**Kick-off: relay satellite with solar panels**

A mobile-telephone operator wants hand-held phones to work at sea and in deserts, where there are no masts. It needs a relay satellite with solar panels that passes calls between phones, ground stations and its neighbours in orbit. We are to build 35 a year.

**Orbit and life.** 780 km up, 11 satellites to a plane. An orbit takes 100 minutes, 35 of them in shadow. Five years, no repair.

**Links**
- Phones, 1.62 GHz: 48 beams, fixed by the operator's cell plan.
- Ground stations, 19.5 and 29.2 GHz: hold three and pick up the next before dropping one, down to 10° above their horizon.
- Satellites, 23.3 GHz: one ahead, one behind, and one in the plane on each side. The side ones lie 9 to 18° below the horizontal and wander up to 50° ahead of or behind abeam.

**Power.** 1.2 kW in full sun on a 28 V supply, and a 650 W mean load right round the orbit.

**Launch**
- At most 850 kg with fuel; stowed, at most 1.8 m across and 4.6 m long.
- The dispenser holds it by three M12 separation bolts, evenly spaced on a 982 mm circle, and pushes it off along its length. Inside the bolts is a well 850 mm wide and 100 mm deep.
- 6 g along and 2 g across, together.
- No single fault may switch on transmitters, drives or valves before release.

**Manoeuvres.** At least 300 m/s over its life.

**Cost.** US$ 6 million each, ready to ship.

**Who makes it.** A precision metalworking shop with a clean assembly hall; electronics are bought. It has no autoclave, and the hall must finish one satellite every ten days.

## Design

## What launch and orbit ask

I budget 574 kg dry and 115 kg of hydrazine, 689 kg in all. The three bolts carry everything:

- 6 g along: 689 × 9.81 × 6 / 3 = 13.5 kN a foot.
- 2 g across, with the centre of mass about 1.63 m from the feet: 689 × 9.81 × 2 × 1.63 / (1.5 × 0.491) = 30 kN on the worst foot.

I design each foot for 50 kN.

In orbit the forces are tiny. There the sizes follow from viewing angles, heat and power.

## Fitting antennas and cells into a 1.8 m slot

| Choice | Taken | Alternative | Why it loses |
|---|---|---|---|
| Phone antennas | Three hinged panels, 860 × 1880 mm, 16 beams each | One panel on the Earth end | The same 4.85 m² is 2.2 m square, too wide for the slot |
| | | Panels fixed to the sides | They look 90° away from straight down |
| Solar cells | Two steerable wings, 3.4 × 1.15 m | Cells on the body | A silhouette of about 1 × 3.2 m at 180 W/m² gives 0.6 kW |
| Wing | One piece | Folded in the middle | 3.4 m already fits along the body; a fold adds hinges and latches |
| Structure | Aluminium frame and panels | Carbon shell | Needs an autoclave; the mass limit allows metal |
| Pointing drives | Two sizes for 14 axes | One design per axis | More parts, tests and spares to pay for out of US$ 6 million |

Three antenna panels make the body a triangle with cut corners. Each corner has a longeron that stands straight over a dispenser bolt. The panels open by 40°, so they look 50° away from straight down. The satellite launches Earth end up, so all that is folded lies on the side toward which it leaves.

## From three feet into the frame

A longeron is an open channel of 1,725 mm². Holes leave about 1,400 mm², so 50 kN gives 36 MPa in plain compression; 6061-T6 yields at 275. Cables run inside it, and brackets on it hold the fuel lines.

Of the 13.5 kN sideways, the panel in line with the load takes two thirds, 9 kN; I allow 10, because mass tends to grow. Nine M4 screws along an edge then carry 1.1 kN each; a gimbal fork displaces one on two of the faces. A bare 1 mm sheet would buckle at about 1 N/mm, against 12 N/mm here. Each shear panel therefore gets 10 mm of honeycomb and a second skin.

## Wings that fold over the antennas

For launch each wing folds down over the closed antenna, while its gimbal swings 30° to stand square to the face. The wing's outer corner then lies 500 mm out and 623 mm across, a radius of 0.80 m.

Six posts tie each wing to separation nuts. The two next to the gimbal are rigid. The other four stand on pairs of 2 mm blades, because sun may lengthen the wing by 4.5 mm. Over the 116 mm between a blade's fillets that gives 3 × 69,000 × 4.5 × 2 / 116² = 138 MPa.

The antenna panels need no motors. The two springs of a panel together give 5.2 N m when it is open, dampers slow it, and a folding strut latches straight.

## Fourteen axes, two drives

Both drives have a stepper, 100:1 strain wave gearing, paired angular-contact bearings and an absolute encoder on the output.

- **Wing drive:** 0.3 N m × 100 × 0.7 = 21 N m. A wing of about 25 kg has at most 25 × (3.4²/12 + 1.785²) = 104 kg m² about its root. Reaching 2°/s in one second takes 3.6 N m.
- **Antenna drive:** 0.06 × 100 × 0.7 = 4.2 N m. A 5 kg gateway head within 0.2 m of its axis needs about 0.02 N m to reach 6°/s in a second. That leaves a large margin; the shaft is hollow for the cables.

The 30° swing happens once, so a self-locking 20 N m worm actuator does it. Pin pullers lock the antenna axes for launch.

## Fuel, heat and supply

The tank holds 150 litres, 114 of them fuel, at 22 bar. Its 4 mm barrel bears 2.2 × 260 / 4 = 143 MPa, and 215 at the 33 bar proof test. The domes bear most beside their bosses: 160 MPa, and 240 at proof. Titanium grade 2 yields at 275 and welds to the fuel lines.

The orbit thruster's nozzle leans 13°, so that it pushes through the centre of mass with the tank half full. What torque is left, up to 0.035 N m, is within the wheel's 0.05, but a steady torque fills the wheel. How long a burn may last before the trim thrusters must unload it, and the fuel that takes, are to be worked out.

The radiators carry 2.15 m² of mirror strip. At 300 K and without sun they shed 2.15 × 0.85 × 459 = 839 W; the radios in the body make 3 × 90 + 4 × 60 = 510 W. Sunlight, the Earth's warmth and the other units' heat aren't in that sum; the hottest orbit must be calculated before the radiators are made.

Forty strings of 45 V and 0.7 A feed a 50 Ah nickel-hydrogen battery. At 650 W, 35 minutes of shadow take 13.5 Ah, 27% of it, some 26,300 times in five years; the maker's cycling data must show that the battery lasts that long. Slip rings pass the wings' orbit axes; of the pointing axes, only the wings' tilt has cables that twist, by 90° each way.

## What the shop makes

| Pieces | Material | Process and what it asks |
|---|---|---|
| Longerons, cleats, rails | 6061-T6 | Sawn from extrusion or bar; constant section, jig-drilled |
| Bulkheads, lower panels, antenna deck | 6061-T6 | Milled from plate on a vacuum table; pockets with a 2 mm floor |
| Array, wing and sandwich skins | 6061-T6 | Laser-cut flat |
| Radiator sheets, neck walls | 5052-H32 | Laser and two bends |
| Gimbal forks and blocks, saddles, cups, hinge brackets | 6061-T6 | Milled, mostly in two set-ups |
| Launch feet | 7075-T6 | Milled |
| Drive housings; hubs and hinge pins | 6061-T6; stainless 303 | Turned; bearing seats ground |
| Tank and fuel lines | Titanium grade 2 | Spun, rolled, turned, bent, welded |
| Antenna tiles and plates | PPS-GF40; 5052-H32 | Moulded; stamped |

The tiles and plates pay for their tools: 3 × 106 × 35 = 11,130 of each a year.

## Order of assembly

The tank goes on the middle bulkhead, and the longerons round it. Battery shelf, top deck and base follow, and the harness is laid in the open frame. The lower panels are populated off the line and close the faces one by one; a 400 × 440 mm window in the last reaches the cards on the other two. Then come the antenna deck, corner fittings, phone antennas and wings.

## Check against the brief

| Target | Verdict |
|---|---|
| 48 beams | Met by count, 3 × 16; patterns to be tested |
| Ground stations | Met for number and reach: four steered antennas reach 62° from straight down, which is 7.7° above the station's horizon. How far they shade one another at that angle is to be tested |
| Satellite links | Met for pointing: side panels turn at least 60° each way from abeam and scan 7.5 to 19.5° down; signal strength to be tested |
| 1.2 kW, 28 V | Missed on the supply over five years. Met at the cells only, when new and square to the sun: 40 × 45 × 0.7 = 1,260 W, 5% over; the regulator and five years of radiation together take more than that. What the regulator's losses and five years leave of it is to be tested. More efficient cells, which cost more, must be chosen before the wings are built |
| 650 W mean | Met at the cells only, when new and square to the sun: the sunlit surplus is 661 Wh, the shadow needs 379. Over an orbit the cells give 1,365 Wh and the load takes 1,083, so all losses together may take a fifth. They must be added up before the cells are chosen; what they and five years leave of it is to be tested |
| 850 kg | Met: 689 kg budgeted. A piece-by-piece estimate in aluminium is nearer 771 kg, also inside; to be weighed |
| 1.8 × 4.6 m | Met: 1.6 × 4.2 m |
| Dispenser | Met: M12 feet on 982 mm; thrusters stand 65 mm into the well |
| 6 g and 2 g | Met for the longerons in plain compression; feet, their screws and the whole satellite to be tested |
| No single fault | Missed from arming on the pad, with people beside the fuelled satellite, until release: two contactors in series guard the satellite until the arming plug goes in; from then on only the separation switch's contactor is left. Before any satellite is armed, a second separation switch, wired apart from the first, must go into the arming plug's line to its contactor, but not into the battery isolator's, so that each contactor waits for a switch of its own. The price is one more switch that has to work after release; every single fault with the plug in is to be tested |
| 300 m/s | Met before the wheel's unloading: 2,150 × ln(689/574) = 393 m/s; 347 at the heavier estimate. There 300 m/s leaves 17 kg of fuel for the unloading, whose need is yet to be worked out |
| Five years; 35 a year | To be tested. Ten days a satellite isn't shown: the hours of each assembly step, and the stations they need, have yet to be planned |
| US$ 6 million | Not costed: bought parts and shop hours must be priced first; two shared drives, metal structure and spring-opened antennas serve it |

The model doesn't have the more efficient cells or the second separation switch yet.

Trade-offs I accept, and points still open:

- On the ground a wing, with its centre of mass about 1.5 m out, asks 25 × 9.81 × 1.5 = 368 N m of a 20 N m drive, so it must hang in a sling.
- Full traffic with all heaters on draws 52 A, or 1,456 W. The battery covers that only for a time.
- There is one momentum wheel and no spare. For five years without repair that stays open: either the torque rods and thrusters are shown to hold the satellite alone, or a second wheel goes in.
- The steered satellite-link panels pass the neck by an estimated 7 mm, to be measured.

design.py (build123d, millimetres) builds the pieces and their assembly, and ends with product, the parts list, where each made piece names the folder of its shop programs. Its other words: bodies: what moves as one, the first standing still; joins: how the copies of a body hold; joints: a tree, each at 0 in the pose drawn; stops: copies that meet at the end of a range; loops: pins that close a linkage; couples: gears, screws, belts and cables; springs: their two ends; cables: drawn only; order: each copy with the way it comes from, and how far; show: about six seconds of the product at work; stands: false if it is held, hung or bolted down; limbs: a latch, tab or flap that bends as part of its piece; yearly: how many are made in a year; spec: the ratings, loads, sizes and flows of such a product; drives: what moves each axis; tools: tool points with their payload; balances: it walks, flies, swims or balances. Part 1 of 6:

FILE: design.py
"""The satellite's own frame has z along the body away from Earth, x along the wings and y along the flight path."""
import math
from collections import defaultdict
from contextlib import contextmanager
from types import SimpleNamespace

from build123d import *


# ---- Attitude on show
HANG_TILT, HANG_HEIGHT = 25, 793.4

FACES, CORNERS = (60, 180, 300), (0, 120, 240)  # faces A, B, C; the keel corner comes first
FLANK, PANEL_T, CORNER, RADIATOR = 282, 8, 498, 345  # distances from the axis, and the lower panels' thickness
FACE = FLANK + PANEL_T
BASE_Z, MID_Z, SHELF_Z, TOP_Z = 25, 1935, 2880, 3195  # undersides of the four bulkheads
BULKHEAD_T, SHELF_T, FLOOR_T = 20, 15, 2
LONGERON_FLANK, LONGERON_WALL, LONGERON_HEAD = 60, 6, 14
END_SCREWS = [(x, 8 - CORNER) for x in (-22, 22)]
CORNER_ROW = 20  # fittings are screwed in two rows, this far from the middle of a corner
PANEL_HALF, PANEL_ROW = 412, 378
PANEL_SCREW_Z = [70 + 89 * i for i in range(21)]
BAR_W, BAR_H, BAR_L, BAR_FIX, BAR_WEB = 12, 28, 660, 260, (5, 93)
BAR_SCREWS = [(side * x, PANEL_SCREW_Z[-1]) for side in (-1, 1) for x in (111, 200, 289)]
SILL_Z, ARRAY_LEAD_Z = BASE_Z + BULKHEAD_T / 2, 108
FILM_T, FILM_HALF, FILM_Z, FILM_SEAMS, SEAM = 0.3, 360, (130, 1835), range(-240, 241, 120), (0.6, 0.3)
WINDOW, WINDOW_Z, WINDOW_RIM = (400, 440), 970, 52
TAB, TAB_STEP, TAB_AT, TAB_EYE = (180, 90), (30, 68), (-270, 1450), (-62, 40)
TAB_SCREWS = [(x, side * y) for x, y in ((15, 36), (48, 20), (78, 20)) for side in (-1, 1)]
STRAP, STRAP_AT, STRAP_SCREWS = (110, 22), [(-240, 1268), (-240, 530)], [(x, 0) for x in (-42, 0, 42)]
SHEET_T, SHEET_BEND, VENT = 1.5, 2, 8
# A shear panel passes 10 kN at 2 g sideways, 1.1 kN a screw, to two longerons and by a cleat to each bulkhead
SHEAR_HALF, SHEAR_T, SHEAR_SCREW_Z = 405, 1, [2000 + 76 * i for i in range(16)]
CLEAT = SimpleNamespace(wide=30, high=18, foot=2.5, web=5, long=630, row=10, rib=260, screws=range(-300, 301, 75))
# Shear panels and radiators are sandwiches: honeycomb and a second skin are bonded to the hidden side of each sheet
RADIATOR_T, SHEAR_CORE, RADIATOR_CORE, CORE_SKIN, CORE_HALF = 0.8, 10, 20, 0.4, 366
CLIP_LEG, CLIP_T, CLIP_L, FLANGE_ROW, FLANGE_SCREW_Z = 42, 4, 24, 74, SHEAR_SCREW_Z[3::4]  # clips tie the radiators' flanges to the longerons
RADIATOR_EDGE = 40  # the flanges end this far from the middle of a corner
RADIATOR_SCREWS, RIM_SCREWS = (-310, -100, 100, 310), (-330, -290, -250, -210, -170, 290, 330)  # along the lower and the upper edge
NOTCH_X, NOTCH_Z, NOTCH_R, NOTCHES = (-135, 245), 2965, 30, (1, 0, -1)  # the last: the side on which each face has a wing
STRIP_W, STRIP_PITCH, STRIP_Z, STRIP_SHORT = 105, 127, (1960, 3187), 2945
PAD, PAD_Z, PAD_T, PAD_FIX, RIM = (110, 100), 2742, 4, 29, (740, 20)
# The lower panels' mirror film sheds half of the radios' heat; flat heat pipes take the rest, and the battery's, to the radiators
PIPE, PIPE_BEND, PIPE_X, PIPE_Z, COOLER_X, COOLER_Z, COOLER = (15, 6), 30, 127, (1210, 1975, 2500), 100, (3085, 2965, 2600), (6, 100, 60)
CORNER_LEADS = (208, 1580)  # cable ways out of the longerons
WALL_HOLE, DECK_HOLE, CAP_HOLE, NECK_HOLE, DRUM_HOLE = 20, 12, 9, 18, 16  # each has a grommet or a socket
HARNESS_D, HARNESS_UP, HARNESS_DOWN = 44, 450, 240  # cable ways through the bulkheads

# ---- Fittings on the corners
SPLICE, SPLICE_LUG = (76, 200, 6), (30, 22)
SPLICE_SCREWS = [(x, z) for x in (-24, 0, 24) for z in (45, 82)] + [(x, z) for x in (-14, 14) for z in (-35, -60, -85)]
TIE_Z = (130, 1200, 2505)  # the saddles for the wings
HOLD, HOLD_SCREWS, NUT = (66, 64, 44), [(0, -22), (0, 22)], (24, 36)  # a saddle takes a separation nut for the array or wing on each side
NUT_CONE = (20, 3)  # each nut's cone enters a countersink of the cup or post, and takes the shear off the bolt
BORDER, CLIP_Z, BUNDLE_CLIP_Z = 400, (330, 560, 790, 1400, 1560, 2050, 2280), (450, 850, 1300, 1620, 2150, 2450, 2750)
LINE_D, BUNDLE_D, CLIP_FOOT = 5, 22, 2
# For launch the satellite stands on its top deck, Earth end up, with a foot at each corner on an M12 separation bolt of the dispenser,
# and is pushed off along its long axis. A foot bears 15 kN at 6 g
LAUNCH_FOOT, LAUNCH_EAR, LAUNCH_BOSS, LAUNCH_FIX, LAUNCH_R = (80, 24, 32), 16, 20, (-32, -17, 17, 32), CORNER - LONGERON_HEAD / 2
BASE_SCREWS = [(x, -LAUNCH_R) for x in (-28, 28)]
SWITCH, SWITCH_AT, SWITCH_LEAD, SWITCH_STROKE = (40, 90, 24), (-85, -440), (-30, -425), 5  # the dispenser holds the separation switch open
# The umbilical runs from a socket on the top deck, which parts as the satellite leaves, to the power unit; two elbows lead it outside along the keel
UMBILICAL_AT, UMBILICAL_D, ELBOW, ELBOW_HOLE, ELBOWS = (82, -475), 8, (30, 32), 16, ((82, 2880), (-20, 180))
# Shoe, pylon and post carry the satellite on its trolley, which stands it on the dispenser and is then taken away
SHOE, SHOE_Z, SHOE_ROWS, SHOE_BOSS = (135, 295, 32), 3060, (-120, -45, 45, 95), 30
PYLON = SimpleNamespace(z=2725, base=270, top=70, high=130, thick=70)
POST = SimpleNamespace(z=465, base=230, top=44, high=175, thick=60)
CRADLE = SimpleNamespace(z=1400, base=280, top=190, high=130, thick=70)
TRESTLE_FOOT, ARMING_Z = 10, 275
ROD_D, ROD_L, ROD_Z, ROD_AT, SADDLE_Z, SADDLE_T = 26, 640, 2310, (62, 36), (2100, 2400), 16

# ---- Equipment bays, all
BAYS, BAY_ROW, BAY_COLUMN, RIB = (575, 925, 1275, 1625), 140, 170, 14
UNIT, UNIT_FOOT = (320, 260, 140), 6
SOCKET, SOCKET_PITCH, SOCKET_TOP, SOCKET_COLUMNS = (14, 5), (25, 28), 119, 10
STIFFENER, STIFFENER_Z, STIFFENER_FIX = (30, 60, 2, 700), (410, 740, 1100, 1450, 1790), (-340, -BAY_COLUMN, 0, BAY_COLUMN, 340)  # they lift a loaded panel's first mode over 50 Hz
CROSS_ROD_Z = 290  # a torque rod lies across each closed panel; with those on the corners they act about all three axes
TRAY, TRAY_ROOM, TRAY_SLOT, TRAY_SEAT, TRAY_X, TRAY_TIE, LID_T = (144, 296, 22.5), (134, 256), (112, 14), 4.5, 90, 64, 3
CARD, CARD_HOLES = (120, 240, 1.6), [(x, y) for x in (-54, 54) for y in (-114, 114)]
CARD_POSTS = [(36, -38), (36, 38), (-44, 0)]
CARD_BAY, CARD_MOUTH, PLUGS, PLUG_PEG = 1, 180, [24 * i for i in range(-3, 4)], 5.2
GYRO_AT, GYRO, SMALL_UNIT = (160, 0), (90, 150, 110), (40, 90, 36)
ROUTER_AT, ROUTER, ROUTER_PORTS = (0, -365), (90, 150, 60), [(x, y) for x in (-14, 14) for y in (-42, -14, 14, 42)]  # the packet switch
BATTERY_D, BATTERY_L, BATTERY_Y, BATTERY_H, BATTERY_X, BATTERY_FEET, ISOLATOR = 254, 600, 112, 142, 150, 152, (50, 30)
MINUS_POLE = (14, 40)  # both poles stand on one end: its diameter, and its distance from the plus pole
BATTERY_SOCKET = 40  # for the thermistors and the heater: it stands so far from the plus pole, on the other side
SPINDLE_PCD, RIM_PCD, TRIM_PCD, CLAMP_PCD, BATTERY_EARS = 28, 218, 170, 54, 150
GUSSET, GUSSET_X, GUSSET_FEET, GUSSET_ROWS = (100, 15, 10), 60, (30, 80), (-60, 0)
WHEEL_Z, WHEEL_X, WHEEL_D, WHEEL_RIM, WHEEL_PLATE, WHEEL_FEET, WHEEL_COVER = 210, -40, 240, 196, 12, (-60, 0, 60), (256, 76, 30)

# ---- Propulsion, all but the nozzles
# 150 litres hold 114 litres of hydrazine under gas that falls from 22 to 5 bar. The barrel then bears 143 MPa and the domes 95,
# or 160 beside their bosses, so that the proof test at 33 bar stays under the yield of 275
TANK_R, TANK_T, BARREL_T, TANK_BARREL, TANK_FLAT, TANK_PORT, TANK_LIFT, TANK_BAR = 260, 3, 4, 360, 40, 40, 25, 22
COLLAR, COLLAR_HOLE, HEAD_PIN = (80, 5), 32, 20
SKIRT_D, SKIRT_WALL, SKIRT_FLANGE, TANK_PCD, TANK_SCREWS = 224, 3, (262, 10), 244, 8
VANE_W, VANE_T, VANE_GAP, VANE_TIE, HEAD_NOSE = 25, 2, 2, (36, 36, 1), 11.4
VANE_LUG, VANE_LUGS, DOME_LUGS = 25, (-160, 0, 160), (-20, -45, -70)  # length; heights in the barrel; angles in the lower dome
FUEL_D, FUEL_BORE, FUEL_SOCKET, FUEL_BEND = 6.35, 4.55, 6.45, 20
VALVE_D, VALVE_L, MANIFOLD_H, MANIFOLD_R, RISER_R = 56, 80, 20, 16, 380
UNION_L, ORBIT_L, ORBIT_STUB, THROAT = 40, 100, (24, 34), 0.86  # the last: where a thruster's nozzle begins, as a share of its length
# The orbit thruster stands square, and its nozzle leans so that it pushes through the centre of mass with the tank half full.
# A pilot centres it, and two screws at unequal distances clock it, from inside its bracket
ORBIT_CANT, ORBIT_PILOT, ORBIT_FIX, ORBIT_THREAD = 13, 12, [(0, -18), (0, 15)], 8
FILL_PORT, FILL_R, GAS_R, SERVICE_STUB = (55, 58), 310, 130, 28  # fuel and gas each have a valve of their own on the top deck
SERVICE_FLANGE, SERVICE_FIX, SERVICE_BODY, SERVICE_STEM = (44, 22, 4), 16, (18, 28), 9
# Brackets on the longerons clamp the lines, at these heights; the lowest mode, with fuel and tape, is 95 Hz
RISER_CLAMPS, ORBIT_CLAMPS, STAY, STAY_X, SADDLE_FIX, SADDLE_BAND = (1820, 2160, 2365, 2575), (1550, 1700), (12, 10), 28, 12, 1
# Thermostats keep tank, lines, valves and blocks over 10 C; hydrazine freezes at 2
LINE_HEATER, TANK_HEATER, BLOCK_HEATER, BLANKET_T = 9.4, (150, 100, 0.5), (40, 12, 3), 3
BLOCK, BLOCK_PORT, BLOCK_SUNK, BLOCK_FIX, BLOCK_LIFT = (104, 44, 24), (32, 20), (13, 8), (10, 15), 3
TRIM_D, TRIM_CANT, TRIM_NECK = 34, 15, (12, 14)  # the thrusters of a pair lean apart, and each gives 0.1 N m about the long axis
GALLERY = (6.5, 88, 8)  # joins the three ports of a thruster block: bore, depth and height

# ---- Main mission arrays
ARRAY_W, ARRAY_L, ARRAY_T, ARRAY_ANGLE = 860, 1880, 37.5, 40  # without the blanket
ARRAY_SKIN, ARRAY_LAYER, ARRAY_BACK, RAIL_W = 1, 0.5, 1, 12
ARRAY_SEAMS, ARRAY_BORDER = range(-384, 385, 192), 40
RAIL_H = ARRAY_T - ARRAY_SKIN - ARRAY_LAYER - ARRAY_BACK
PATCH, PATCH_PITCH, PATCH_WINDOW = (66, 14, 10), (96, 116), 64
# Each radiator is a metal plate on a tile, half a wave long in that plastic at 1.62 GHz; two cut corners make its wave circular.
# Its tab goes through the tile and the ground plane into a socket of the module behind
TILE_T, PLATE, PLATE_CUT, PLATE_Y, PLATE_T, FEED_TAB, FEED_Y, FEED_HOLES = 2, 45, 6, -32, 0.5, (2, 9), -22, (4, 7, 2.1)
PATCH_COLUMNS = [(9, 3.5), (12, 2), (15, 0.5), (16, 0), (15, 0.5), (16, 0), (13, 1.5), (10, 3)]  # count, first row
PATCHES = [((c - 3.5) * PATCH_PITCH[0], 105 + (first + r) * PATCH_PITCH[1]) for c, (count, first) in enumerate(PATCH_COLUMNS) for r in range(count)]
MODULE, MODULE_PITCH, MODULE_Y, SPAR_T = (176, 424, 22), (2 * PATCH_PITCH[0], 4 * PATCH_PITCH[1]), 228, 3
FORMER, COVER, COVER_L, SLOT_W = (250, 400, 36), (300, 450, 44), 940, 64
COVER_VENTS = (-190, 190)  # they let the air out during the ascent
ARRAY_VENT, ARRAY_VENTS, SPAR_VENT = (40, 10), [(0, 1320 + 85 * i) for i in range(6)], 12  # 22 cm2 in the strut's slot let out the box's 28 litres during the ascent
HEM, CUP_PLATE, CUP_PLATE_FIX = (22, 2, 1), (70, 100, 2), 42  # the blanket's seam: from the edge, wide and deep; a plate stiffens the back at each cup
CUP_L, CUP_FIX, CUP_OUT, CUP_ENDS = (940, 1715), 32, 20, (-54, 32)
HINGE_R, HINGE_Z, HINGE_X, HINGE_IN_ARRAY = 325, 48, 290, (7, 65)  # the axis: along the array, and behind its face
HOLD_Z = [HINGE_Z - HINGE_IN_ARRAY[0] + y for y in CUP_L]
HINGE_PIN, HINGE_EAR, HINGE_FIX, ARM_FIX, CROSS_PIN, BUFFER = 10, 13, 30, 26, 3, (16, 10, 2)
DAMPER_SHAFT, DAMPER_FLAT, DAMPER_FIX, ARBOR_D = 8, 3, 20, 20
# Each hinge spring gives 2.6 N m open and 4.3 stowed (775 MPa); the knee's gives 0.08 straight and 0.33 folded (990 MPa)
HINGE_SPRING = SimpleNamespace(wire=4, d=26, coils=12, leg=70, x=40)
KNEE_SPRING, KNEE_SLOT = SimpleNamespace(wire=1.5, d=10, coils=19, leg=26, x=-15), (32, 22)
LATCH = SimpleNamespace(thick=0.8, bend=3.2, root=-64, low=-14, high=5, catch=1.7, screws=(-58, -46), free=-42, lift=2)
STRUT_PIN, FOOT_PIN_L, FOOT_H, FOOT_FIX, FOOT_DROP, KNEE_TAIL = 5, 65, 20, 42, 20, 24
STRUT_L = ARRAY_L - RAIL_W / 2 - FOOT_DROP
STRUT_Z = HINGE_Z + STRUT_L - HINGE_IN_ARRAY[0]
CHANNEL, LINK, LINK_AXIS = (50, 20, 3), (43, 10), 11  # the strut folds at a knee

WING_Y, WING_Z, WING_ROLL, TILT_X = -140, 3075, 25, 575
WING_L, WING_W, WING_CORE, WING_WALL, WING_SKIN, WING_BEHIND = 3400, 1150, 20, 1.5, 0.4, 12
WING_START, ROOT_TAIL, ROOT_LAP, ROOT_TAPER = 85, -80, 60, (400, 150)  # from the tilt axis
ROOT_BOLTS = [(x, y) for x in (-34, 34) for y in (128, 172)]
ROOT_POCKET = [(-36, 198), (77, 198), (77, 370)]  # in the back of each taper
LAP_POCKETS, LAP_VENT = [(WING_START + ROOT_LAP / 2, 142 * (i - 3.5)) for i in range(8)], 3  # the back skin covers them, and has a vent over each
STRING_W, STRING_EDGE, CELL_L, CELLS, STRING_GAP = 52, 569, 61, 55, 14
INSULATOR_T = 0.25  # polyimide parts the cells from the skin, and silicone on it takes up the 0.09 by which a cell's ends shift
CELL_TAB, TAB_PITCH = (130, 5, 0.2), 680  # silver tabs lie along the wing's edges, half ones in its corners, and between those on both sides of its seam
MOUNT_X, MOUNT_T, MOUNT_H, SLEEVE_L, GIMBAL_AF, BLOCK_ENDS = 286, 14, 140, 130, 124, (-55, 61)
# For launch each gimbal swings square to its face, and the wing folds down over the array, with six posts on separation nuts
SWING_AT, SWING_ANGLE, SWING_EYE, SWING_FLAT, SWING_CROSS = (215, 318), 30, 18, 8, 5  # the axis: across the face, and out from the body's middle
FORK_W, FORK_JAW, FORK_FIX, SWING_DRIVE, SWING_FIX = 56, 20, 19, (56, 70, 40), (22, 24)
SWING_WINDOW, SWING_LEAD = ((-45, 205), (2990, 3160)), (268, 2950)
TIE_FOOT, TIE_PCD, TIE_TUBE, TIE_SEAT, TIE_STUD, ANCHOR_D = (64, 4), 50, 34, 66, 16, 110
KEY_HOLE, KEY_LANE = 8, 10  # a key reaches each bolt through the wing, in a lane between two strings
FLEXURE = SimpleNamespace(wide=24, blade=2, gap=30, foot=6, seat=130, root=4.2)
NECK_D, NECK_SCREWS, LUG_Y, LUG_T, LUG_R, LUG_FOOT, IDLER_D = 88, [(x, y) for x in (-18, 18) for y in (-33, 33)], 90, 12, 50, (95, 10), 20
FIN, FIN_T, FIN_EAR, FIN_FIX = (76, 14), 8, 3, 32  # the fin on each gimbal block is kept so low that the wing tilts over it

NECK, DECK_Z, DECK_T, NECK_POST, NECK_FIX = 280, -480, 20, (70, 12), 22
NECK_ANGLES = range(0, 360, 60)
NECK_CABLES, NECK_MOUNT, NECK_SEAM = (-110, -458), -203, 0.3
GATEWAY_R, LOBE_R, SHROUD = 405, 112, (212, 72, 36)
PEDESTAL_D, PEDESTAL_H, TABLE_D, TABLE_T, YOKE_L, YOKE_T, YOKE_FIX = 170, 45, 190, 8, 106, 12, 20
PIVOT_X = 42  # in any pose a mirror then sweeps a radius of 199, clear of its neighbours, and a spine 145, clear of the filters
LOCK_R, LOCK_HOLE, LOCK_T, PULLER = 56, 4.2, 4, (18, 30)  # a pin puller locks each antenna axis for launch
MIRROR, MIRROR_TILT, MIRROR_OUT, SPINE_Y, SPINE_T, SPINE_FIX = (290, 200, 20), 45, 67, -19, 10, (-90, 70)
DISH_D, DISH_OUT, DISH_BACK, DISH_BOSS, DISH_FIX = 140, 110, 14, 56, 10
FEED_D, FEED_WALL, FEED_BEND, FEED_OFF, FEED_REACH = 12, 1, 30, 13, 35
PROBE, FLANGE, GUIDE_SOCKET, ADAPTER_L, FRONT_END_L = (10, 14, 2), 22, 4, 20, 100  # where coaxial cables meet guides
CROSSLINK, CROSSLINK_FIX, CROSSLINK_OUT, CROSSLINK_AIM, CROSSLINK_Z = (280, 330, 6), 16, 60, 30, -228
CROSSLINK_YOKE_L, CROSSLINK_SWEEP = 150, (-60, 90)  # a steered panel turns so far fore and aft of its corner, clear of the neck
# With 11 satellites in a plane the next lies 16.4 degrees down; those in the planes beside it lie 9 to 18 down, and phase shifters follow them
CROSSLINK_DIP, STEERED_DIP = 16.4, 13.5
# At 23.3 GHz the wave is 12.9 long, and 18.4 in a run 9 wide: half-wave slots stand half a guide wave apart, left and right in turn
RUN_W, RUN_PITCH, RUN_COUNT, RUN_LAND, SLOT, SLOT_PITCH, SLOT_COUNT, SLOT_OFF, FEED_BAR = 9, 10, 15, 14, (6.2, 1), 9.2, 28, 0.8, (16, 316, 10)
WEDGE_OUT, WEDGE_T = 78, 56
FILTER, FILTER_AT, FILTER_PITCH, STAND_H, STAND_X, STAND_FIX = (140, 16, FLANGE), (-30, -202), 23, 145, 50, 38
GUIDE, GUIDE_BEND, GUIDE_X = (6.35, 10.5, 1), 30, 125  # WR-34 waveguide, which passes both 19.5 and 29.2 GHz; the nearest drawn tube
HORIZON_AT, HORIZON, WHIPS = (175, -125), (80, 110, 56), [(-240, 405), (-60, 405)]
MAGNETOMETER_AT = (-150, 395)  # 3.5 m from the battery
# From 780 km the horizon lies 63 degrees off the nadir. A head on the deck's rim looks at it over each face, between two gateways
LIMB_ANGLE, LIMB_HEAD, LIMB_R, LIMB_X = 63, (30, 64, 32), 268, (62, -62, -62)

# ---- The two actuators: stepper, 100:1 strain wave set, duplex bearings, encoder
RATIO, WAVE_HUB = 100, 5  # the gearing passes 70% of 100 x the motor's torque
TERMINAL_ROOM, STATOR_SCREWS = 7, (150, 270)  # behind the stator its leads and the encoder's meet the socket; two set screws hold it, so that it can be drawn again


def actuator(**sizes):
    """The sizes of an actuator, with the levels that follow from them. z = 0 is the housing's front face."""
    a = SimpleNamespace(**sizes)
    a.z_bearing = -a.lip - a.bearing[2]
    a.z_encoder = a.z_bearing - a.encoder
    a.z_flex = a.z_encoder - a.ring
    a.z_gear = a.z_flex - a.flex_l
    a.z_spline = a.z_gear + a.spline_t
    a.z_split = a.z_gear + a.spline_t / 2
    a.z_floor = a.z_gear - a.floor
    a.z_motor = a.z_floor - a.spline_screw - 1
    a.z_stator = a.z_motor - a.stator[2]
    a.z_end = a.z_stator - TERMINAL_ROOM
    return a


# The seats take pairs of thin-section bearings: 71810 and 71804 in the wing drive, 71805 and 71801 in the antenna drive
WING_DRIVE = actuator(name="Wing", d=100, flange=(124, 8), pcd=113, lip=3, bearing=(50, 65, 14), encoder=8, ring=2.8, bore=15, liner=1, liner_nose=8,
                      hub=(76, 10), hub_pcd=40, hub_screw=5, flex_d=62, flex_l=34, boss=(40, 4), flex_pcd=30, flex_screw=4, flex_count=8,
                      spline_d=85, spline_t=10, spline_pcd=75, spline_screw=4, floor=17, rotor_bearing=(20, 32, 14),
                      pilot=20, spigot=24, slip_ring=(25, 68, 40), stator=(50, 84, 26), cap=2, cap_screw=3, sensor_way=4.5, rated=20, peak=21)
ANTENNA_DRIVE = actuator(name="Antenna", d=64, flange=(84, 5), pcd=74, lip=2, bearing=(25, 37, 14), encoder=5, ring=1.8, bore=8, liner=0.3, liner_nose=12,
                         hub=(40, 8), hub_pcd=32, hub_screw=3, flex_d=35, flex_l=18, boss=(24, 3), flex_pcd=17, flex_screw=3, flex_count=6,
                         spline_d=50, spline_t=6, spline_pcd=44, spline_screw=3, floor=13, rotor_bearing=(12, 21, 10),
                         pilot=11, spigot=14, slip_ring=(24, 20, 27), stator=(30, 52, 12), cap=1.5, cap_screw=2.5, sensor_way=3.2, rated=4, peak=4.2)
PRESS, DOWEL, SEAT = 0.06, 0.02, 0.01  # interference of turned pieces, of m6 dowels and of k5 bearing seats
GLUE, PLAY, BUSH_PLAY = 0.06, 0.06, 0.1  # gaps of bonded and of running fits; a pressed bush closes by 0.04
NIP, PILOT, CLAMP_GAP = 0.02, 0.04, 0.3  # gap of faces that only meet; play of a spigot; a seat is so much shorter than the rings that are clamped on it
HUB_NIP = 0.01  # a hub's end is ground so much short of its measured stack of rings: it clamps them, and is a solid seat for the flexspline
DRIVE_HEATER = (10, 20, 2)  # on each motor's cap; it keeps the grease over -20 C
LEAD_IN = 0.4  # chamfer on the edges of turned pieces
SPIGOT_H, HUB_DOWEL = 3, (3, 4)  # each hub centres and clocks what it carries; the dowel's diameter and depth

# ---- ISO metric screws, all set with thread locker: pitch, clearance hole, socket head, hexagon key, button head
PITCH = {2.5: 0.45, 3: 0.5, 4: 0.7, 5: 0.8, 6: 1, 8: 1.25, 10: 1.5, 12: 1.75, 16: 2}
CLEAR = {2.5: 2.9, 3: 3.4, 4: 4.5, 5: 5.5, 6: 6.6, 8: 9}
HEAD = {3: 5.5, 4: 7, 5: 8.5, 6: 10, 8: 13}
KEY = {2.5: 2, 3: 2.5, 4: 3, 5: 4, 6: 5, 8: 6}
BUTTON = {2.5: (4.7, 1.5), 3: (5.7, 1.65), 4: (7.6, 2.2), 5: (9.5, 2.75)}

UP, DOWN, RIGHT, LEFT, BACK, FRONT = (0, 0, 1), (0, 0, -1), (1, 0, 0), (-1, 0, 0), (0, 1, 0), (0, -1, 0)
ON_BASE = (Align.CENTER, Align.CENTER, Align.MIN)
COS30 = math.cos(math.radians(30))


# ======== Sketches and features that many pieces share

def turned(point, angle):
    """A point of the plane, turned about the origin."""
    c, s = math.cos(math.radians(angle)), math.sin(math.radians(angle))
    return point[0] * c - point[1] * s, point[0] * s + point[1] * c


def around(points, angles=CORNERS):
    return [turned(p, a) for a in angles for p in points]


def bolt_circle(pcd, count=4, start=45):
    return [turned((pcd / 2, 0), start + 360 * i / count) for i in range(count)]


def four(x, y, middle=(0, 0)):
    return [(middle[0] + i * x, middle[1] + j * y) for i in (-1, 1) for j in (-1, 1)]


def level(points, z):
    return [(x, y, z) for x, y in points]


def half_corner(face, corner):
    """Half the width of a cut corner."""
    return (face - corner / 2) / COS30


def hexagon(face, corner):
    """The body's section: a triangle with cut corners."""
    return around([(-half_corner(face, corner), -corner), (half_corner(face, corner), -corner)])


def outline(points, radius=0, plane=Plane.XY):
    with BuildSketch(plane) as sketch:
        turn = sum(a[0] * b[1] - a[1] * b[0] for a, b in zip(points, points[1:] + points[:1]))
        Polygon(*(points if turn > 0 else points[::-1]), align=None)
        if radius:
            fillet(sketch.vertices(), radius)
    return sketch.sketch


def section(points, edge=LEAD_IN):
    """Half the section of a round piece from (diameter, z), with a lead-in chamfer on each outside corner."""
    points = [Vector(d / 2, z) for d, z in points]
    sense = sum(a.cross(b).Z for a, b in zip(points, points[1:] + points[:1]))
    broken = []
    for before, here, after in zip(points[-1:] + points, points, points[1:] + points[:1]):
        come, go = here - before, after - here
        sharp = come.normalized().cross(go.normalized()).Z * math.copysign(1, sense) > 0.9
        if edge and sharp and here.X > 0 and min(come.length, go.length) > 2.4 * edge:
            broken += [here - come.normalized() * edge, here + go.normalized() * edge]
        else:
            broken.append(here)
    return outline([(p.X, p.Y) for p in broken], plane=Plane.XZ)


def ring(inner, outer, z0, z1):
    return section([(inner, z0), (outer, z0), (outer, z1), (inner, z1)])


def drill(spots, way, d, depth):
    with Locations(*[Plane(spot, z_dir=way) for spot in spots]):
        Cylinder(d / 2, depth, align=ON_BASE, mode=Mode.SUBTRACT)


def tap(spots, way, size, depth):
    """Blind threads, with the tap drill two pitches deeper."""
    drill(spots, way, size, depth)
    drill(spots, way, size - PITCH[size], depth + 2 * PITCH[size])


def counterbore(spots, way, size, depth, sunk):
    drill(spots, way, CLEAR[size], depth)
    drill(spots, way, HEAD[size] + 1, sunk)


def countersink(spot, way, d):
    with Locations(Plane(spot, z_dir=way)):
        Cone(d / 2, 0, d / 2, align=ON_BASE, mode=Mode.SUBTRACT)


def isogrid(row, face, corner, keep, z, rib=5, radius=9):
    """Triangular pockets inside a hexagon, but for those that touch a circle (x, y, r) of keep."""
    side, cells = row / COS30, []
    for j in range(-7, 7):
        for i in range(-12, 13):
            way = 1 if (i + j) % 2 else -1
            x, y = i * side / 2, (j + 0.5) * row - way * row / 6
            tips = [(x + u, y + v) for u, v in around([(0, way * 2 * row / 3)])]
            inside = all(-turned(p, -a)[1] <= limit + 0.1 for p in tips for angles, limit in ((FACES, face), (CORNERS, corner)) for a in angles)
            free = all(max(-way * v for _, v in around([(kx - x, ky - y)])) > row / 3 + r - rib / 2 for kx, ky, r in keep)
            if inside and free:
                cells.append(Location((x, y, z), (0, 0, 90 * way)))
    return repeated(outline(bolt_circle(4 * (row / 3 - rib / 2), 3, 0), radius), cells)


def repeated(sketch, places):
    return Sketch([place * sketch.face() for place in places])


def oblong(width, length, radius=0):
    return outline([(i * width / 2, j * length / 2) for i, j in ((-1, -1), (1, -1), (1, 1), (-1, 1))], radius)


def kept(points, radius):
    return [(x, y, radius) for x, y in points]


def edge_taps(angles, distance, xs, z, size, depth):
    """Threads in the edges of a bulkhead."""
    for angle in angles:
        tap([(*turned((x, -distance), angle), z) for x in xs], (*turned((0, 1), angle), 0), size, depth)


def plate(width, length, thick, radius=0, holes=(), hole=0):
    """A flat rectangle on z = 0."""
    with BuildPart() as piece:
        with BuildSketch():
            RectangleRounded(width, length, radius) if radius else Rectangle(width, length)
            if holes:
                with Locations(*holes):
                    Circle(hole / 2, mode=Mode.SUBTRACT)
        extrude(amount=thick)
    return piece.part


def round_piece(sketch):
    with BuildPart() as piece:
        revolve(sketch, Axis.Z)
    return piece.part


def wrap_section(face, corner, edge, thick):
    """Section of a sheet that covers one face and, bent by 60 degrees, a part of each corner beside it."""
    def line(inset):
        bend, end = turned((-half_corner(face - inset, corner - inset), inset - corner), 60), turned((-edge, inset - corner), 60)
        return [(-end[0], end[1]), (-bend[0], bend[1]), bend, end]
    with BuildSketch() as sketch:
        Polygon(*line(0), *line(thick)[::-1], align=None)
        for inset, radius in ((0, SHEET_BEND + thick), (thick, SHEET_BEND)):
            fillet([v for v in sketch.vertices() if abs(v.Y + face - inset) < 1e-4 and abs(abs(v.X) - line(inset)[2][0]) < 1e-4], radius)
    return sketch.sketch


def cup_section(d, depth, corner, thick, hole):
    """Half the section of a spun cup, sized inside: its crown on z = 0, its mouth upward."""
    with BuildSketch(Plane.XZ) as sketch:
        Polygon((hole / 2, -thick), (d / 2 + thick, -thick), (d / 2 + thick, depth), (d / 2, depth), (d / 2, 0), (hole / 2, 0), align=None)
        for out in (thick, 0):
            fillet([v for v in sketch.vertices() if abs(v.X - d / 2 - out) + abs(v.Y + out) < 1e-4], corner + out)
    return sketch.sketch


def bent_tube(points, radius, d, bore):
    """A tube along points of the XZ plane."""
    with BuildPart() as piece:
        with BuildLine(Plane.XZ) as path:
            FilletPolyline(*points, radius=radius)
        with BuildSketch(Plane(path.line @ 0, z_dir=path.line % 0)):
            Circle(d / 2)
            Circle(bore / 2, mode=Mode.SUBTRACT)
        sweep(path=path.line)
    return piece.part


def engrave(lines, z):
    """Seams in a face that looks up."""
    for a, b in lines:
        with Locations(((a[0] + b[0]) / 2, (a[1] + b[1]) / 2, z)):
            Box(abs(b[0] - a[0]) + SEAM[0], abs(b[1] - a[1]) + SEAM[0], 2 * SEAM[1], mode=Mode.SUBTRACT)


# ======== Body

LOWER_Z, UPPER_Z = (BASE_Z + BULKHEAD_T, MID_Z), (MID_Z + BULKHEAD_T, TOP_Z)
SPLICE_Z, SHELF_SCREW_Z = MID_Z + BULKHEAD_T / 2, SHELF_Z + SHELF_T / 2
SHELL_IN = RADIATOR - RADIATOR_T, CORNER - RADIATOR_T - 0.5  # the bulkheads under the radiators
PANEL_SCREWS = [(x, z) for x in (-PANEL_ROW, PANEL_ROW) for z in PANEL_SCREW_Z] + BAR_SCREWS + [(x, SILL_Z) for x in (-120, 120)]
HINGE_SCREWS = [(side * HINGE_X + x, SILL_Z) for side in (-1, 1) for x in (-HINGE_FIX, HINGE_FIX)]
FOOT_SCREWS = [(x, STRUT_Z + FOOT_DROP) for x in (-FOOT_FIX, FOOT_FIX)]
SHEAR_SCREWS = [(x, z) for x in (-PANEL_ROW, PANEL_ROW) for z in SHEAR_SCREW_Z]
CLEAT_SCREWS = around([(x, -CLEAT.rib) for x in CLEAT.screws], FACES)  # in the nodes of the bulkheads' ribs
CLIP_APEX = half_corner(FLANK + SHEAR_T, CORNER - RADIATOR_T), RADIATOR_T - CORNER  # where shear panel and flange would meet
SKIRT_SCREWS = bolt_circle(TANK_PCD, TANK_SCREWS, 22.5)
DOUBLER_SCREWS = [(TAB_AT[0] + x, TAB_AT[1] + y) for x, y in TAB_SCREWS] + [(u + x, v + y) for u, v in STRAP_AT for x, y in STRAP_SCREWS]
POST_R = NECK - SHEET_T - NECK_POST[1] / 2
POST_SCREWS = around([(x, -POST_R) for x in (-NECK_FIX, NECK_FIX)], NECK_ANGLES)
BAR_TOPS = around([(x, BAR_W / 2 - FLANK) for x in (-BAR_FIX, BAR_FIX)], FACES)
FORK_SCREWS = [SWING_AT[0] + x for x in (-FORK_FIX, FORK_FIX)]  # across face A; face C mirrors it
FORK_TOPS = [(hand * x, y) for hand in (1, -1) for x, y in around([(t, -SWING_AT[1]) for t in FORK_SCREWS], FACES[:1])]
LAUNCH_SCREWS = [(x, -LAUNCH_R) for x in LAUNCH_FIX]
PAD_SCREWS = bolt_circle(2 * PAD_FIX, 4, 0) + [(0, 0)]
CROSS_ROD_SCREWS = four(BAY_COLUMN, CORNER_ROW, (0, CROSS_ROD_Z))
WHEEL_SCREWS = [(WHEEL_X - WHEEL_PLATE / 2, y) for y in WHEEL_FEET] + [(WHEEL_X - WHEEL_PLATE - x, side * GUSSET_X) for x in GUSSET_FEET for side in (-1, 1)]
BATTERY_SCREWS = four(BATTERY_X, BATTERY_FEET, (0, BATTERY_Y))
RISERS, UPWAYS, DOWNWAYS = (around([(0, -r)]) for r in (RISER_R, HARNESS_UP, HARNESS_DOWN))
LINE_WAYS, SERVICE_VALVES = RISERS + [(0, -FILL_R)], [(0, -FILL_R), (0, -GAS_R)]
SERVICE_SCREWS = [(x, y) for _, y in SERVICE_VALVES for x in (-SERVICE_FIX, SERVICE_FIX)]


def rows(*heights):
    return [(x, z) for z in heights for x in (-CORNER_ROW, CORNER_ROW)]


def radiator_screws(side):
    return [(x, MID_Z + 10) for x in RADIATOR_SCREWS] + [(x * (side or 1), TOP_Z + 7) for x in RIM_SCREWS]


def trestle_rows(t):
    return -t.base / 2 + 9, t.base / 2 - 9


def box_feet(size, middle=(0, 0), angle=0):
    """The two screws of a small bought box."""
    return [(middle[0] + x, middle[1] + y) for x, y in around([(0, 7 - size[1] / 2)], (angle, angle + 180))]


def clamp_heights(span, keel):
    return [z for z in ORBIT_CLAMPS * keel + RISER_CLAMPS if span[0] < z < span[1]]


def corner_threads(keel):
    """Every M5 thread along the face of a corner, as (x, z)."""
    spots = [(x, SPLICE_Z + z) for x, z in SPLICE_SCREWS] + [(x, at + z) for at in (*HOLD_Z, *TIE_Z) for x, z in HOLD_SCREWS]
    if not keel:
        return spots + rows(*SADDLE_Z)
    spots += rows(*[t.z + z for t in (PYLON, POST, CRADLE) for z in trestle_rows(t)])
    return spots + box_feet(SMALL_UNIT, (0, ARMING_Z))


def longeron_section():
    outer, inner = half_corner(FLANK, CORNER), half_corner(FLANK - LONGERON_WALL, CORNER - LONGERON_HEAD)
    tip = (outer + LONGERON_FLANK / 2, LONGERON_FLANK * COS30 - CORNER)
    half = [(outer, -CORNER), tip, (tip[0] - LONGERON_WALL * COS30, tip[1] + LONGERON_WALL / 2), (inner, LONGERON_HEAD - CORNER)]
    return half + [(-x, y) for x, y in half[::-1]]


def longeron(span, keel):
    with BuildPart() as piece:
        extrude(outline(longeron_section(), plane=Plane.XY.offset(span[0])), span[1] - span[0])
        drill([(x, -CORNER, z) for x, z in corner_threads(keel) if span[0] < z < span[1]], BACK, 5, LONGERON_HEAD)
        drill([(STAY_X, -CORNER, z) for z in clamp_heights(span, keel)], BACK, CLEAR[5], LONGERON_HEAD)
        for side in (-1, 1):
            heights = SHEAR_SCREW_Z if span == UPPER_Z else PANEL_SCREW_Z
            drill([(*turned((-side * PANEL_ROW, -FLANK), 60 * side), z) for z in heights], (*turned((0, 1), 60 * side), 0), 4, LONGERON_WALL)
        if span == UPPER_Z:
            tap(level(LAUNCH_SCREWS, span[1]), DOWN, 8, 17)
            drill([(x, -CORNER, z) for x, z in rows(SHELF_SCREW_Z)], BACK, CLEAR[5], LONGERON_HEAD)
            if keel:
                drill([(x, -CORNER, SHOE_Z + z) for x, z in rows(*SHOE_ROWS)], BACK, 8, LONGERON_HEAD)
        else:
            tap(level(END_SCREWS, span[1]), DOWN, 5, 12)
            tap(level(BASE_SCREWS, span[0]), UP, 8, 17)
            if keel:
                drill([(ELBOWS[1][0], -CORNER, ELBOWS[1][1])], BACK, ELBOW_HOLE, LONGERON_HEAD)
            ways = (*CORNER_LEADS, CRADLE.z) if keel else CORNER_LEADS[:1]  # the keel also passes the orbit thruster's lead and fuel line
            drill([(0, -CORNER, z) for z in ways], BACK, WALL_HOLE, LONGERON_HEAD)
    return piece.part


def make_lower_keel_longeron():
    return longeron(LOWER_Z, True)


def make_lower_longeron():
    return longeron(LOWER_Z, False)


def make_upper_keel_longeron():
    return longeron(UPPER_Z, True)


def make_upper_longeron():
    return longeron(UPPER_Z, False)


def make_base_bulkhead():
    boxes = box_feet(GYRO, GYRO_AT) + box_feet(ROUTER, ROUTER_AT, 90)
    keep = kept(POST_SCREWS + WHEEL_SCREWS + boxes, 6) + kept(DOWNWAYS, 16)
    with BuildPart() as piece:
        extrude(outline(hexagon(FLANK, CORNER), 3), BULKHEAD_T)
        drill(level(POST_SCREWS + WHEEL_SCREWS, 0), UP, CLEAR[5], BULKHEAD_T)
        drill(level(around(BASE_SCREWS), 0), UP, CLEAR[8], BULKHEAD_T)
        drill(level(boxes, 0), UP, 5, BULKHEAD_T)
        drill(level(DOWNWAYS, 0), UP, HARNESS_D, BULKHEAD_T)
        edge_taps(FACES, FLANK, [x for x, z in PANEL_SCREWS if z == SILL_Z], BULKHEAD_T / 2, 4, 10)
        edge_taps(FACES, FLANK, [x for x, _ in HINGE_SCREWS], BULKHEAD_T / 2, 5, 13)
        extrude(isogrid(66, FLANK - 16, CORNER - 30, keep, FLOOR_T), BULKHEAD_T, mode=Mode.SUBTRACT)
    return piece.part


def make_middle_bulkhead():
    slots = around([(x, -r) for x in (-PIPE_X, PIPE_X) for r in (FLANK, RADIATOR - 30)], FACES)
    keep = [(0, 0, 20)] + kept(BAR_TOPS + SKIRT_SCREWS, 8) + kept(LINE_WAYS + slots, 10) + kept(UPWAYS, 26)
    with BuildPart() as piece:
        extrude(outline(hexagon(*SHELL_IN), 4), BULKHEAD_T)
        extrude(repeated(oblong(PIPE[0] + 3, 140, 8), [Rot(0, 0, a) * Pos(x, -FLANK - 63) for a in FACES for x in (-PIPE_X, PIPE_X)]), BULKHEAD_T, mode=Mode.SUBTRACT)
        counterbore(level(BAR_TOPS, BULKHEAD_T), DOWN, 5, BULKHEAD_T, 8)
        counterbore(level(around(END_SCREWS), BULKHEAD_T), DOWN, 5, BULKHEAD_T, 8)
        drill(level(SKIRT_SCREWS, 0), UP, CLEAR[6], BULKHEAD_T)
        drill([(0, 0, 0)], UP, 30, BULKHEAD_T)
        drill(level(LINE_WAYS, 0), UP, DECK_HOLE, BULKHEAD_T)
        drill(level(UPWAYS, 0), UP, HARNESS_D, BULKHEAD_T)
        edge_taps(FACES, SHELL_IN[0], RADIATOR_SCREWS, 10, 4, 11)
        tap(level(CLEAT_SCREWS, BULKHEAD_T), DOWN, 5, 11)
        extrude(isogrid(65, RADIATOR - 16, CORNER - 20, keep, FLOOR_T), BULKHEAD_T, mode=Mode.SUBTRACT)
    return piece.part


def make_battery_shelf():
    """The bulkhead that steadies the tank's head and the gimbal forks, and carries the battery."""
    keep = [(0, 0, COLLAR[0] / 2)] + kept(BATTERY_SCREWS, 7) + kept(LINE_WAYS, 10) + kept(UPWAYS, 26)
    with BuildPart() as piece:
        extrude(outline(hexagon(FLANK - LONGERON_WALL - 0.5, CORNER - LONGERON_HEAD), 3), SHELF_T)
        pad = outline([(-FORK_W / 2, 0), (FORK_W / 2, 0), (FORK_W / 2 + 30, 10), (-FORK_W / 2 - 30, 10)])
        extrude(repeated(pad, [Rot(0, 0, hand * FACES[0]) * Pos(hand * SWING_AT[0], -FLANK) for hand in (1, -1)]), SHELF_T)
        fillet([e for e in piece.edges().filter_by(Axis.Z) if e.is_interior], 12)
        drill([(0, 0, 0)], UP, COLLAR_HOLE, SHELF_T)
        drill(level(BATTERY_SCREWS, 0), UP, CLEAR[6], SHELF_T)
        drill(level(LINE_WAYS, 0), UP, DECK_HOLE, SHELF_T)
        drill(level(UPWAYS, 0), UP, HARNESS_D, SHELF_T)
        edge_taps(CORNERS, CORNER - LONGERON_HEAD, (-CORNER_ROW, CORNER_ROW), SHELF_T / 2, 5, 10)
        for hand in (1, -1):
            edge_taps([hand * FACES[0]], FLANK, [hand * t for t in FORK_SCREWS], SHELF_T / 2, 6, 12)
        extrude(isogrid(66, FLANK - 16, CORNER - 30, keep, FLOOR_T), SHELF_T, mode=Mode.SUBTRACT)
    return piece.part


def make_top_deck():
    """z = 0 is the outside; the pockets face the battery."""
    blocks = around(four(*BLOCK_FIX, (0, -RISER_R)))
    fittings = box_feet(SWITCH, SWITCH_AT) + SERVICE_SCREWS
    lead = [SWITCH_LEAD] + UPWAYS
    keep = kept(FORK_TOPS + blocks + fittings, 7) + kept(lead + SERVICE_VALVES + [UMBILICAL_AT], 10) + kept(RISERS, 13)
    with BuildPart() as piece:
        extrude(outline(hexagon(*SHELL_IN), 4), -SHELF_T)
        drill(level(around(LAUNCH_SCREWS), 0), DOWN, CLEAR[8], SHELF_T)
        drill(level(FORK_TOPS, 0), DOWN, CLEAR[6], SHELF_T)
        drill([(*UMBILICAL_AT, 0)], DOWN, WALL_HOLE, SHELF_T)
        tap(level(CLEAT_SCREWS, -SHELF_T), UP, 5, 11)
        drill(level(blocks + fittings, 0), DOWN, 5, SHELF_T)
        drill(level(RISERS + SERVICE_VALVES, 0), DOWN, 18, SHELF_T)  # nothing that holds fuel touches the deck
        drill(level(lead, 0), DOWN, DECK_HOLE, SHELF_T)
        for angle, side in zip(FACES, NOTCHES):
            edge_taps([angle], SHELL_IN[0], [x for x, z in radiator_screws(side) if z > TOP_Z], 7 - SHELF_T, 4, 11)
        extrude(isogrid(65, RADIATOR - 16, CORNER - 20, keep, -FLOOR_T), -SHELF_T, mode=Mode.SUBTRACT)
    return piece.part


BAR_SECTION = [(MID_Z - down, -deep) for deep, down in ((0, 0), (BAR_W, 0), (BAR_W, BAR_H), (BAR_WEB[0], BAR_H), BAR_WEB, (0, BAR_WEB[1]))]


def make_frame_bar():
    """Backs the top edge of a lower panel. Like the panels it has y up the body, and z outward from the flanks."""
    with BuildPart() as piece:
        extrude(outline(BAR_SECTION, plane=Plane.YZ), BAR_L / 2, both=True)
        drill(level(BAR_SCREWS, 0), DOWN, 4, BAR_W)
        drill(level(FOOT_SCREWS, 0), DOWN, 5, BAR_W)
        tap([(x, MID_Z, -BAR_W / 2) for x in (-BAR_FIX, BAR_FIX)], FRONT, 5, 11)
    return piece.part


def stiffener_heights(window):
    return [z for z in STIFFENER_Z if not (window and abs(z - WINDOW_Z) < WINDOW[1] / 2)]

def lower_panel(window):
    lines = sorted([75, 255, 375, 1845] + [z + side * BAY_ROW for z in BAYS for side in (-1, 1)] + [z for _, z in STRAP_AT if window])
    stiffeners = stiffener_heights(window)
    bays = (BAYS[0], BAYS[3]) if window else [z for z in BAYS if z != BAYS[CARD_BAY]]
    with BuildPart() as piece:
        with Locations((0, (BASE_Z + MID_Z) / 2)):
            Box(2 * PANEL_HALF, MID_Z - BASE_Z, PANEL_T, align=ON_BASE)
        with BuildSketch():
            for y0, y1 in zip(lines, lines[1:]):
                beside = window and y1 > WINDOW_Z - WINDOW[1] / 2 and y0 < WINDOW_Z + WINDOW[1] / 2
                edge = STIFFENER_FIX[-1] if any(y0 < z < y1 for z in stiffeners) else PANEL_ROW - 16
                for x0, x1 in [(WINDOW[0] / 2 + RIB, edge)] if beside else [(0, BAY_COLUMN), (BAY_COLUMN, edge)]:
                    under_doubler = window and x0 and y0 < TAB_AT[1] < y1
                    with Locations(*[(side * (x0 + x1) / 2, (y0 + y1) / 2) for side in ((1,) if under_doubler else (-1, 1))]):
                        RectangleRounded(x1 - x0 - RIB, y1 - y0 - RIB, 12)
            with Locations((-PIPE_X, PIPE_Z[0] - 10), (PIPE_X, PIPE_Z[0] - 10)):
                RectangleRounded(PIPE[0] + 1, MID_Z - PIPE_Z[0] + 30, 7, align=(Align.CENTER, Align.MIN))
        extrude(amount=PANEL_T - FLOOR_T, mode=Mode.SUBTRACT)
        drill(level(PANEL_SCREWS, 0), UP, CLEAR[4], PANEL_T)
        drill(level(HINGE_SCREWS + FOOT_SCREWS, 0), UP, CLEAR[5], PANEL_T)
        drill(level([p for z in bays for p in four(BAY_COLUMN, BAY_ROW, (0, z))], 0), UP, 5, PANEL_T)
        drill([(x, z, 0) for x in STIFFENER_FIX for z in stiffeners], UP, 5, PANEL_T)
        drill([(0, ARRAY_LEAD_Z, 0)], UP, WALL_HOLE, PANEL_T)
        if window:
            with BuildSketch():
                with Locations((0, WINDOW_Z)):
                    RectangleRounded(*WINDOW, 12)
            extrude(amount=PANEL_T, mode=Mode.SUBTRACT)
            drill(level(DOUBLER_SCREWS, 0), UP, 4, PANEL_T)
        else:
            drill(level([p for x in (-TRAY_X, TRAY_X) for p in four(TRAY_TIE, BAY_ROW, (x, BAYS[CARD_BAY]))] + CROSS_ROD_SCREWS, 0), UP, 5, PANEL_T)
    return piece.part


def make_equipment_panel():
    return lower_panel(False)


def make_window_panel():
    """The cards on the other two panels are reached through its opening."""
    return lower_panel(True)


def make_panel_stiffener():
    """A channel along x, its back on z = 0."""
    width, high, wall, length = STIFFENER
    with BuildPart() as piece:
        Box(length, width, high, align=ON_BASE)
        with Locations((0, 0, wall)):
            Box(length, width - 2 * wall, high, align=ON_BASE, mode=Mode.SUBTRACT)
        drill([(x, 0, 0) for x in STIFFENER_FIX], UP, CLEAR[5], wall)
    return piece.part


FILM_LINES = [((x, FILM_Z[0]), (x, FILM_Z[1])) for x in FILM_SEAMS]


def mirror_film(window):
    with BuildPart() as piece:
        with BuildSketch():
            with Locations((0, sum(FILM_Z) / 2)):
                Rectangle(2 * FILM_HALF, FILM_Z[1] - FILM_Z[0])
            if window:
                with Locations((0, WINDOW_Z)):
                    Rectangle(WINDOW[0] + 2 * WINDOW_RIM + 1, WINDOW[1] + 2 * WINDOW_RIM + 1, mode=Mode.SUBTRACT)
                with Locations(*DOUBLER_SCREWS):
                    Circle(3, mode=Mode.SUBTRACT)
        extrude(amount=FILM_T)
        engrave(FILM_LINES, FILM_T / 2 + SEAM[1])
    return piece.part


def make_panel_film():
    return mirror_film(False)


def make_window_film():
    return mirror_film(True)


def make_window_frame():
    with BuildPart() as piece:
        with BuildSketch():
            RectangleRounded(WINDOW[0] + 2 * WINDOW_RIM, WINDOW[1] + 2 * WINDOW_RIM, 3)
            RectangleRounded(*WINDOW, 12, mode=Mode.SUBTRACT)
        extrude(amount=SHEET_T)
    return piece.part


def make_doubler():
    half = [(-TAB[0] / 2, TAB[1] / 2), (TAB_STEP[0], TAB[1] / 2), (TAB_STEP[0], TAB_STEP[1] / 2), (TAB[0] / 2, TAB_STEP[1] / 2)]
    with BuildPart() as piece:
        extrude(outline(half + [(x, -y) for x, y in half[::-1]], 3), SHEET_T)
        drill(level(TAB_SCREWS, 0), UP, CLEAR[4], SHEET_T)
        drill([(TAB_EYE[0], 0, 0)], UP, TAB_EYE[1], SHEET_T)
    return piece.part


def make_strap():
    return plate(*STRAP, SHEET_T, 3, STRAP_SCREWS, CLEAR[4])


COOLER_WINDOWS = [((x - 12, x + 12), (COOLER_Z[1] - 55, COOLER_Z[0] + 10)) for x in (-COOLER_X, COOLER_X)]


def cleat_rows(notch):
    """The screws along a shear panel's lower and upper edge; a gimbal's fork takes the place of one."""
    low, high = UPPER_Z[0] + CLEAT.row, UPPER_Z[1] - CLEAT.row
    return [(x, z) for z in (low, high) for x in CLEAT.screws if z == low or abs(notch * x - SWING_AT[0]) > FORK_W / 2]


def shear_panel(gimbal):
    """y is up the body. The radios' heat pipes pass its notches; the gimbal, or the battery's heat pipes, its windows."""
    with BuildPart() as piece:
        with BuildSketch():
            with Locations((0, sum(UPPER_Z) / 2)):
                RectangleRounded(2 * SHEAR_HALF, UPPER_Z[1] - UPPER_Z[0] - 1, 3)
            with Locations((-PIPE_X, UPPER_Z[0]), (PIPE_X, UPPER_Z[0])):
                RectangleRounded(PIPE[0] + 7, 60, 5, mode=Mode.SUBTRACT)
            for (x0, x1), (y0, y1) in [SWING_WINDOW] if gimbal else COOLER_WINDOWS:
                with Locations(((x0 + x1) / 2, (y0 + y1) / 2)):
                    RectangleRounded(x1 - x0, y1 - y0, 10, mode=Mode.SUBTRACT)
        extrude(amount=SHEAR_T)
        drill(level(SHEAR_SCREWS + cleat_rows(gimbal), 0), UP, CLEAR[4], SHEAR_T)
        if gimbal:
            drill([(t, SHELF_SCREW_Z, 0) for t in FORK_SCREWS], UP, CLEAR[6], SHEAR_T)
            drill([(*SWING_LEAD, 0)], UP, CAP_HOLE, SHEAR_T)
    return piece.part


def make_shear_panel():
    return shear_panel(False)


def make_gimbal_shear_panel():
    return shear_panel(True)


def sandwich_layer(thick, border, openings):
    """A core or its skin; y is up the body. Each opening is (x0, x1), (y0, y1)."""
    with BuildPart() as piece:
        with BuildSketch():
            with Locations((0, sum(UPPER_Z) / 2)):
                RectangleRounded(2 * CORE_HALF, UPPER_Z[1] - UPPER_Z[0] - 2 * border, 5)
            for (x0, x1), (y0, y1) in openings:
                with Locations(((x0 + x1) / 2, (y0 + y1) / 2)):
                    RectangleRounded(x1 - x0, y1 - y0, 5, mode=Mode.SUBTRACT)
        extrude(amount=thick)
    return piece.part


def about(middle, width):
    return middle - width / 2, middle + width / 2


def shear_layer(gimbal, thick):
    (x0, x1), (y0, _) = SWING_WINDOW
    pipes = [(about(x, PIPE[0] + 7), (MID_Z, PIPE_Z[1] + 25)) for x in (-PIPE_X, PIPE_X)]
    swing = [((x0, x1), (y0, TOP_Z)), (about(SWING_AT[0], FORK_W + 6), (SHELF_Z - 4, TOP_Z)), tuple(about(v, 18) for v in SWING_LEAD)]
    return sandwich_layer(thick, CLEAT.high - 1, pipes + (swing if gimbal else COOLER_WINDOWS))


def make_shear_skin():
    return shear_layer(False, CORE_SKIN)


def make_gimbal_shear_skin():
    return shear_layer(True, CORE_SKIN)


def radiator_layer(notched, thick):
    """The heat pipes lie on the radiator's sheet, in slots of this layer."""
    pipes = [(about(x, PIPE[0] + 4), (MID_Z, PIPE_Z[2] + 5)) for x in (-PIPE_X, PIPE_X)]
    coolers = [(about(x, PIPE[0] + 4), (COOLER_Z[2] - 5, COOLER_Z[1] - 60)) for x in (-COOLER_X, COOLER_X)]
    swing = [((NOTCH_X[0], NOTCH_X[1] + 3), (NOTCH_Z, TOP_Z + 10)), ((SWING_AT[0] - 35, SWING_LEAD[0] + 10), (NOTCH_Z - 60, NOTCH_Z + 25)),
             tuple(about(v, 2 * PAD_FIX + 22) for v in (0, PAD_Z))]
    return sandwich_layer(thick, 2, pipes + (swing if notched else coolers))


def make_radiator_skin():
    return radiator_layer(False, CORE_SKIN)


def make_notched_radiator_skin():
    return radiator_layer(True, CORE_SKIN)


CLEAT.section = [(0, 0), (CLEAT.wide, 0), (CLEAT.wide, CLEAT.foot), (CLEAT.web, CLEAT.foot), (CLEAT.web, CLEAT.high), (0, CLEAT.high)]


def make_shear_cleat():
    """An angle along x: z = 0 lies on a bulkhead, y = 0 behind a shear panel."""
    with BuildPart() as piece:
        extrude(outline(CLEAT.section, plane=Plane.YZ), CLEAT.long / 2, both=True)
        drill([(x, FLANK - CLEAT.rib, 0) for x in CLEAT.screws], UP, CLEAR[5], CLEAT.foot)
        drill([(x, 0, CLEAT.row) for x in CLEAT.screws], BACK, 4, CLEAT.web)
    return piece.part


def clip_section():
    leg = [(CLIP_T, 0), (CLIP_LEG, 0), (CLIP_LEG, CLIP_T)]
    return leg + [turned((2 * CLIP_T, 0), 30)] + [turned((x, -y), 60) for x, y in leg[::-1]]


def make_radiator_clip():
    """The leg along x lies under the radiator's flange, the other on the shear panel."""
    row = -turned(CLIP_APEX, -60)[0] - PANEL_ROW
    with BuildPart() as piece:
        extrude(outline(clip_section()), CLIP_L / 2, both=True)
        drill([(FLANGE_ROW - CLIP_APEX[0], 0, 0)], BACK, 4, CLIP_T)
        drill([(*turned((row, 0), 60), 0)], (*turned((0, -1), 60), 0), CLEAR[4], CLIP_T)
    return piece.part


def notch_span(side):
    return sorted(side * x for x in NOTCH_X)


def radiator(side):
    """side 1 or -1: notched for the wing on that side."""
    with BuildPart() as piece:
        extrude(wrap_section(RADIATOR, CORNER, RADIATOR_EDGE, RADIATOR_T), TOP_Z + SHELF_T - MID_Z, dir=UP)
        drill([(x, -RADIATOR, z - MID_Z) for x, z in radiator_screws(side)], BACK, CLEAR[4], RADIATOR_T)
        for hand in (-1, 1):
            inward = (*turned((0, 1), 60 * hand), 0)
            drill([(*turned((-hand * FLANGE_ROW, -CORNER), 60 * hand), z - MID_Z) for z in FLANGE_SCREW_Z], inward, CLEAR[4], RADIATOR_T)
            if side > 0 > hand:
                drill([(*turned((ELBOWS[0][0], -CORNER), 60 * hand), ELBOWS[0][1] - MID_Z)], inward, ELBOW_HOLE, RADIATOR_T)
        if side:
            (x0, x1), z0 = notch_span(side), NOTCH_Z - MID_Z
            extrude(outline([(x0, z0), (x1, z0), (x1, z0 + 400), (x0, z0 + 400)], NOTCH_R, Plane.XZ.offset(RADIATOR)), -RADIATOR_T, mode=Mode.SUBTRACT)
            drill([(x, -RADIATOR, PAD_Z + z - MID_Z) for x, z in PAD_SCREWS], BACK, CLEAR[4], RADIATOR_T)
    return piece.part


def make_radiator():
    return radiator(0)


def make_right_radiator():
    return radiator(1)


def make_left_radiator():
    return radiator(-1)


def make_long_mirror_strip():
    return plate(STRIP_W, STRIP_Z[1] - STRIP_Z[0], FILM_T)


def make_short_mirror_strip():
    return plate(STRIP_W, STRIP_SHORT - STRIP_Z[0], FILM_T)


def make_pad_mirror_strip():
    """A short strip, notched for the pad on its -x side."""
    with BuildPart() as piece:
        add(make_short_mirror_strip())
        with Locations((-STRIP_PITCH / 2, PAD_Z - (STRIP_Z[0] + STRIP_SHORT) / 2)):
            Box(PAD[0] + 1, PAD[1] + 1, 4 * FILM_T, mode=Mode.SUBTRACT)
    return piece.part


def make_snubber_pad():
    return plate(*PAD, PAD_T, 3, PAD_SCREWS, CLEAR[4])


def make_pad_backing():
    return plate(2 * PAD_FIX + 18, 2 * PAD_FIX + 18, 6, 3, PAD_SCREWS, 4)


def make_top_rim():
    """y = 0 lies on its screws."""
    with BuildPart() as piece:
        with BuildSketch():
            with Locations((0, SHELF_T - 7 - RIM[1] / 2)):
                RectangleRounded(*RIM, 2)
        extrude(amount=SHEET_T)
        drill([(x, 0, 0) for x in RIM_SCREWS], UP, CLEAR[4], SHEET_T)
    return piece.part
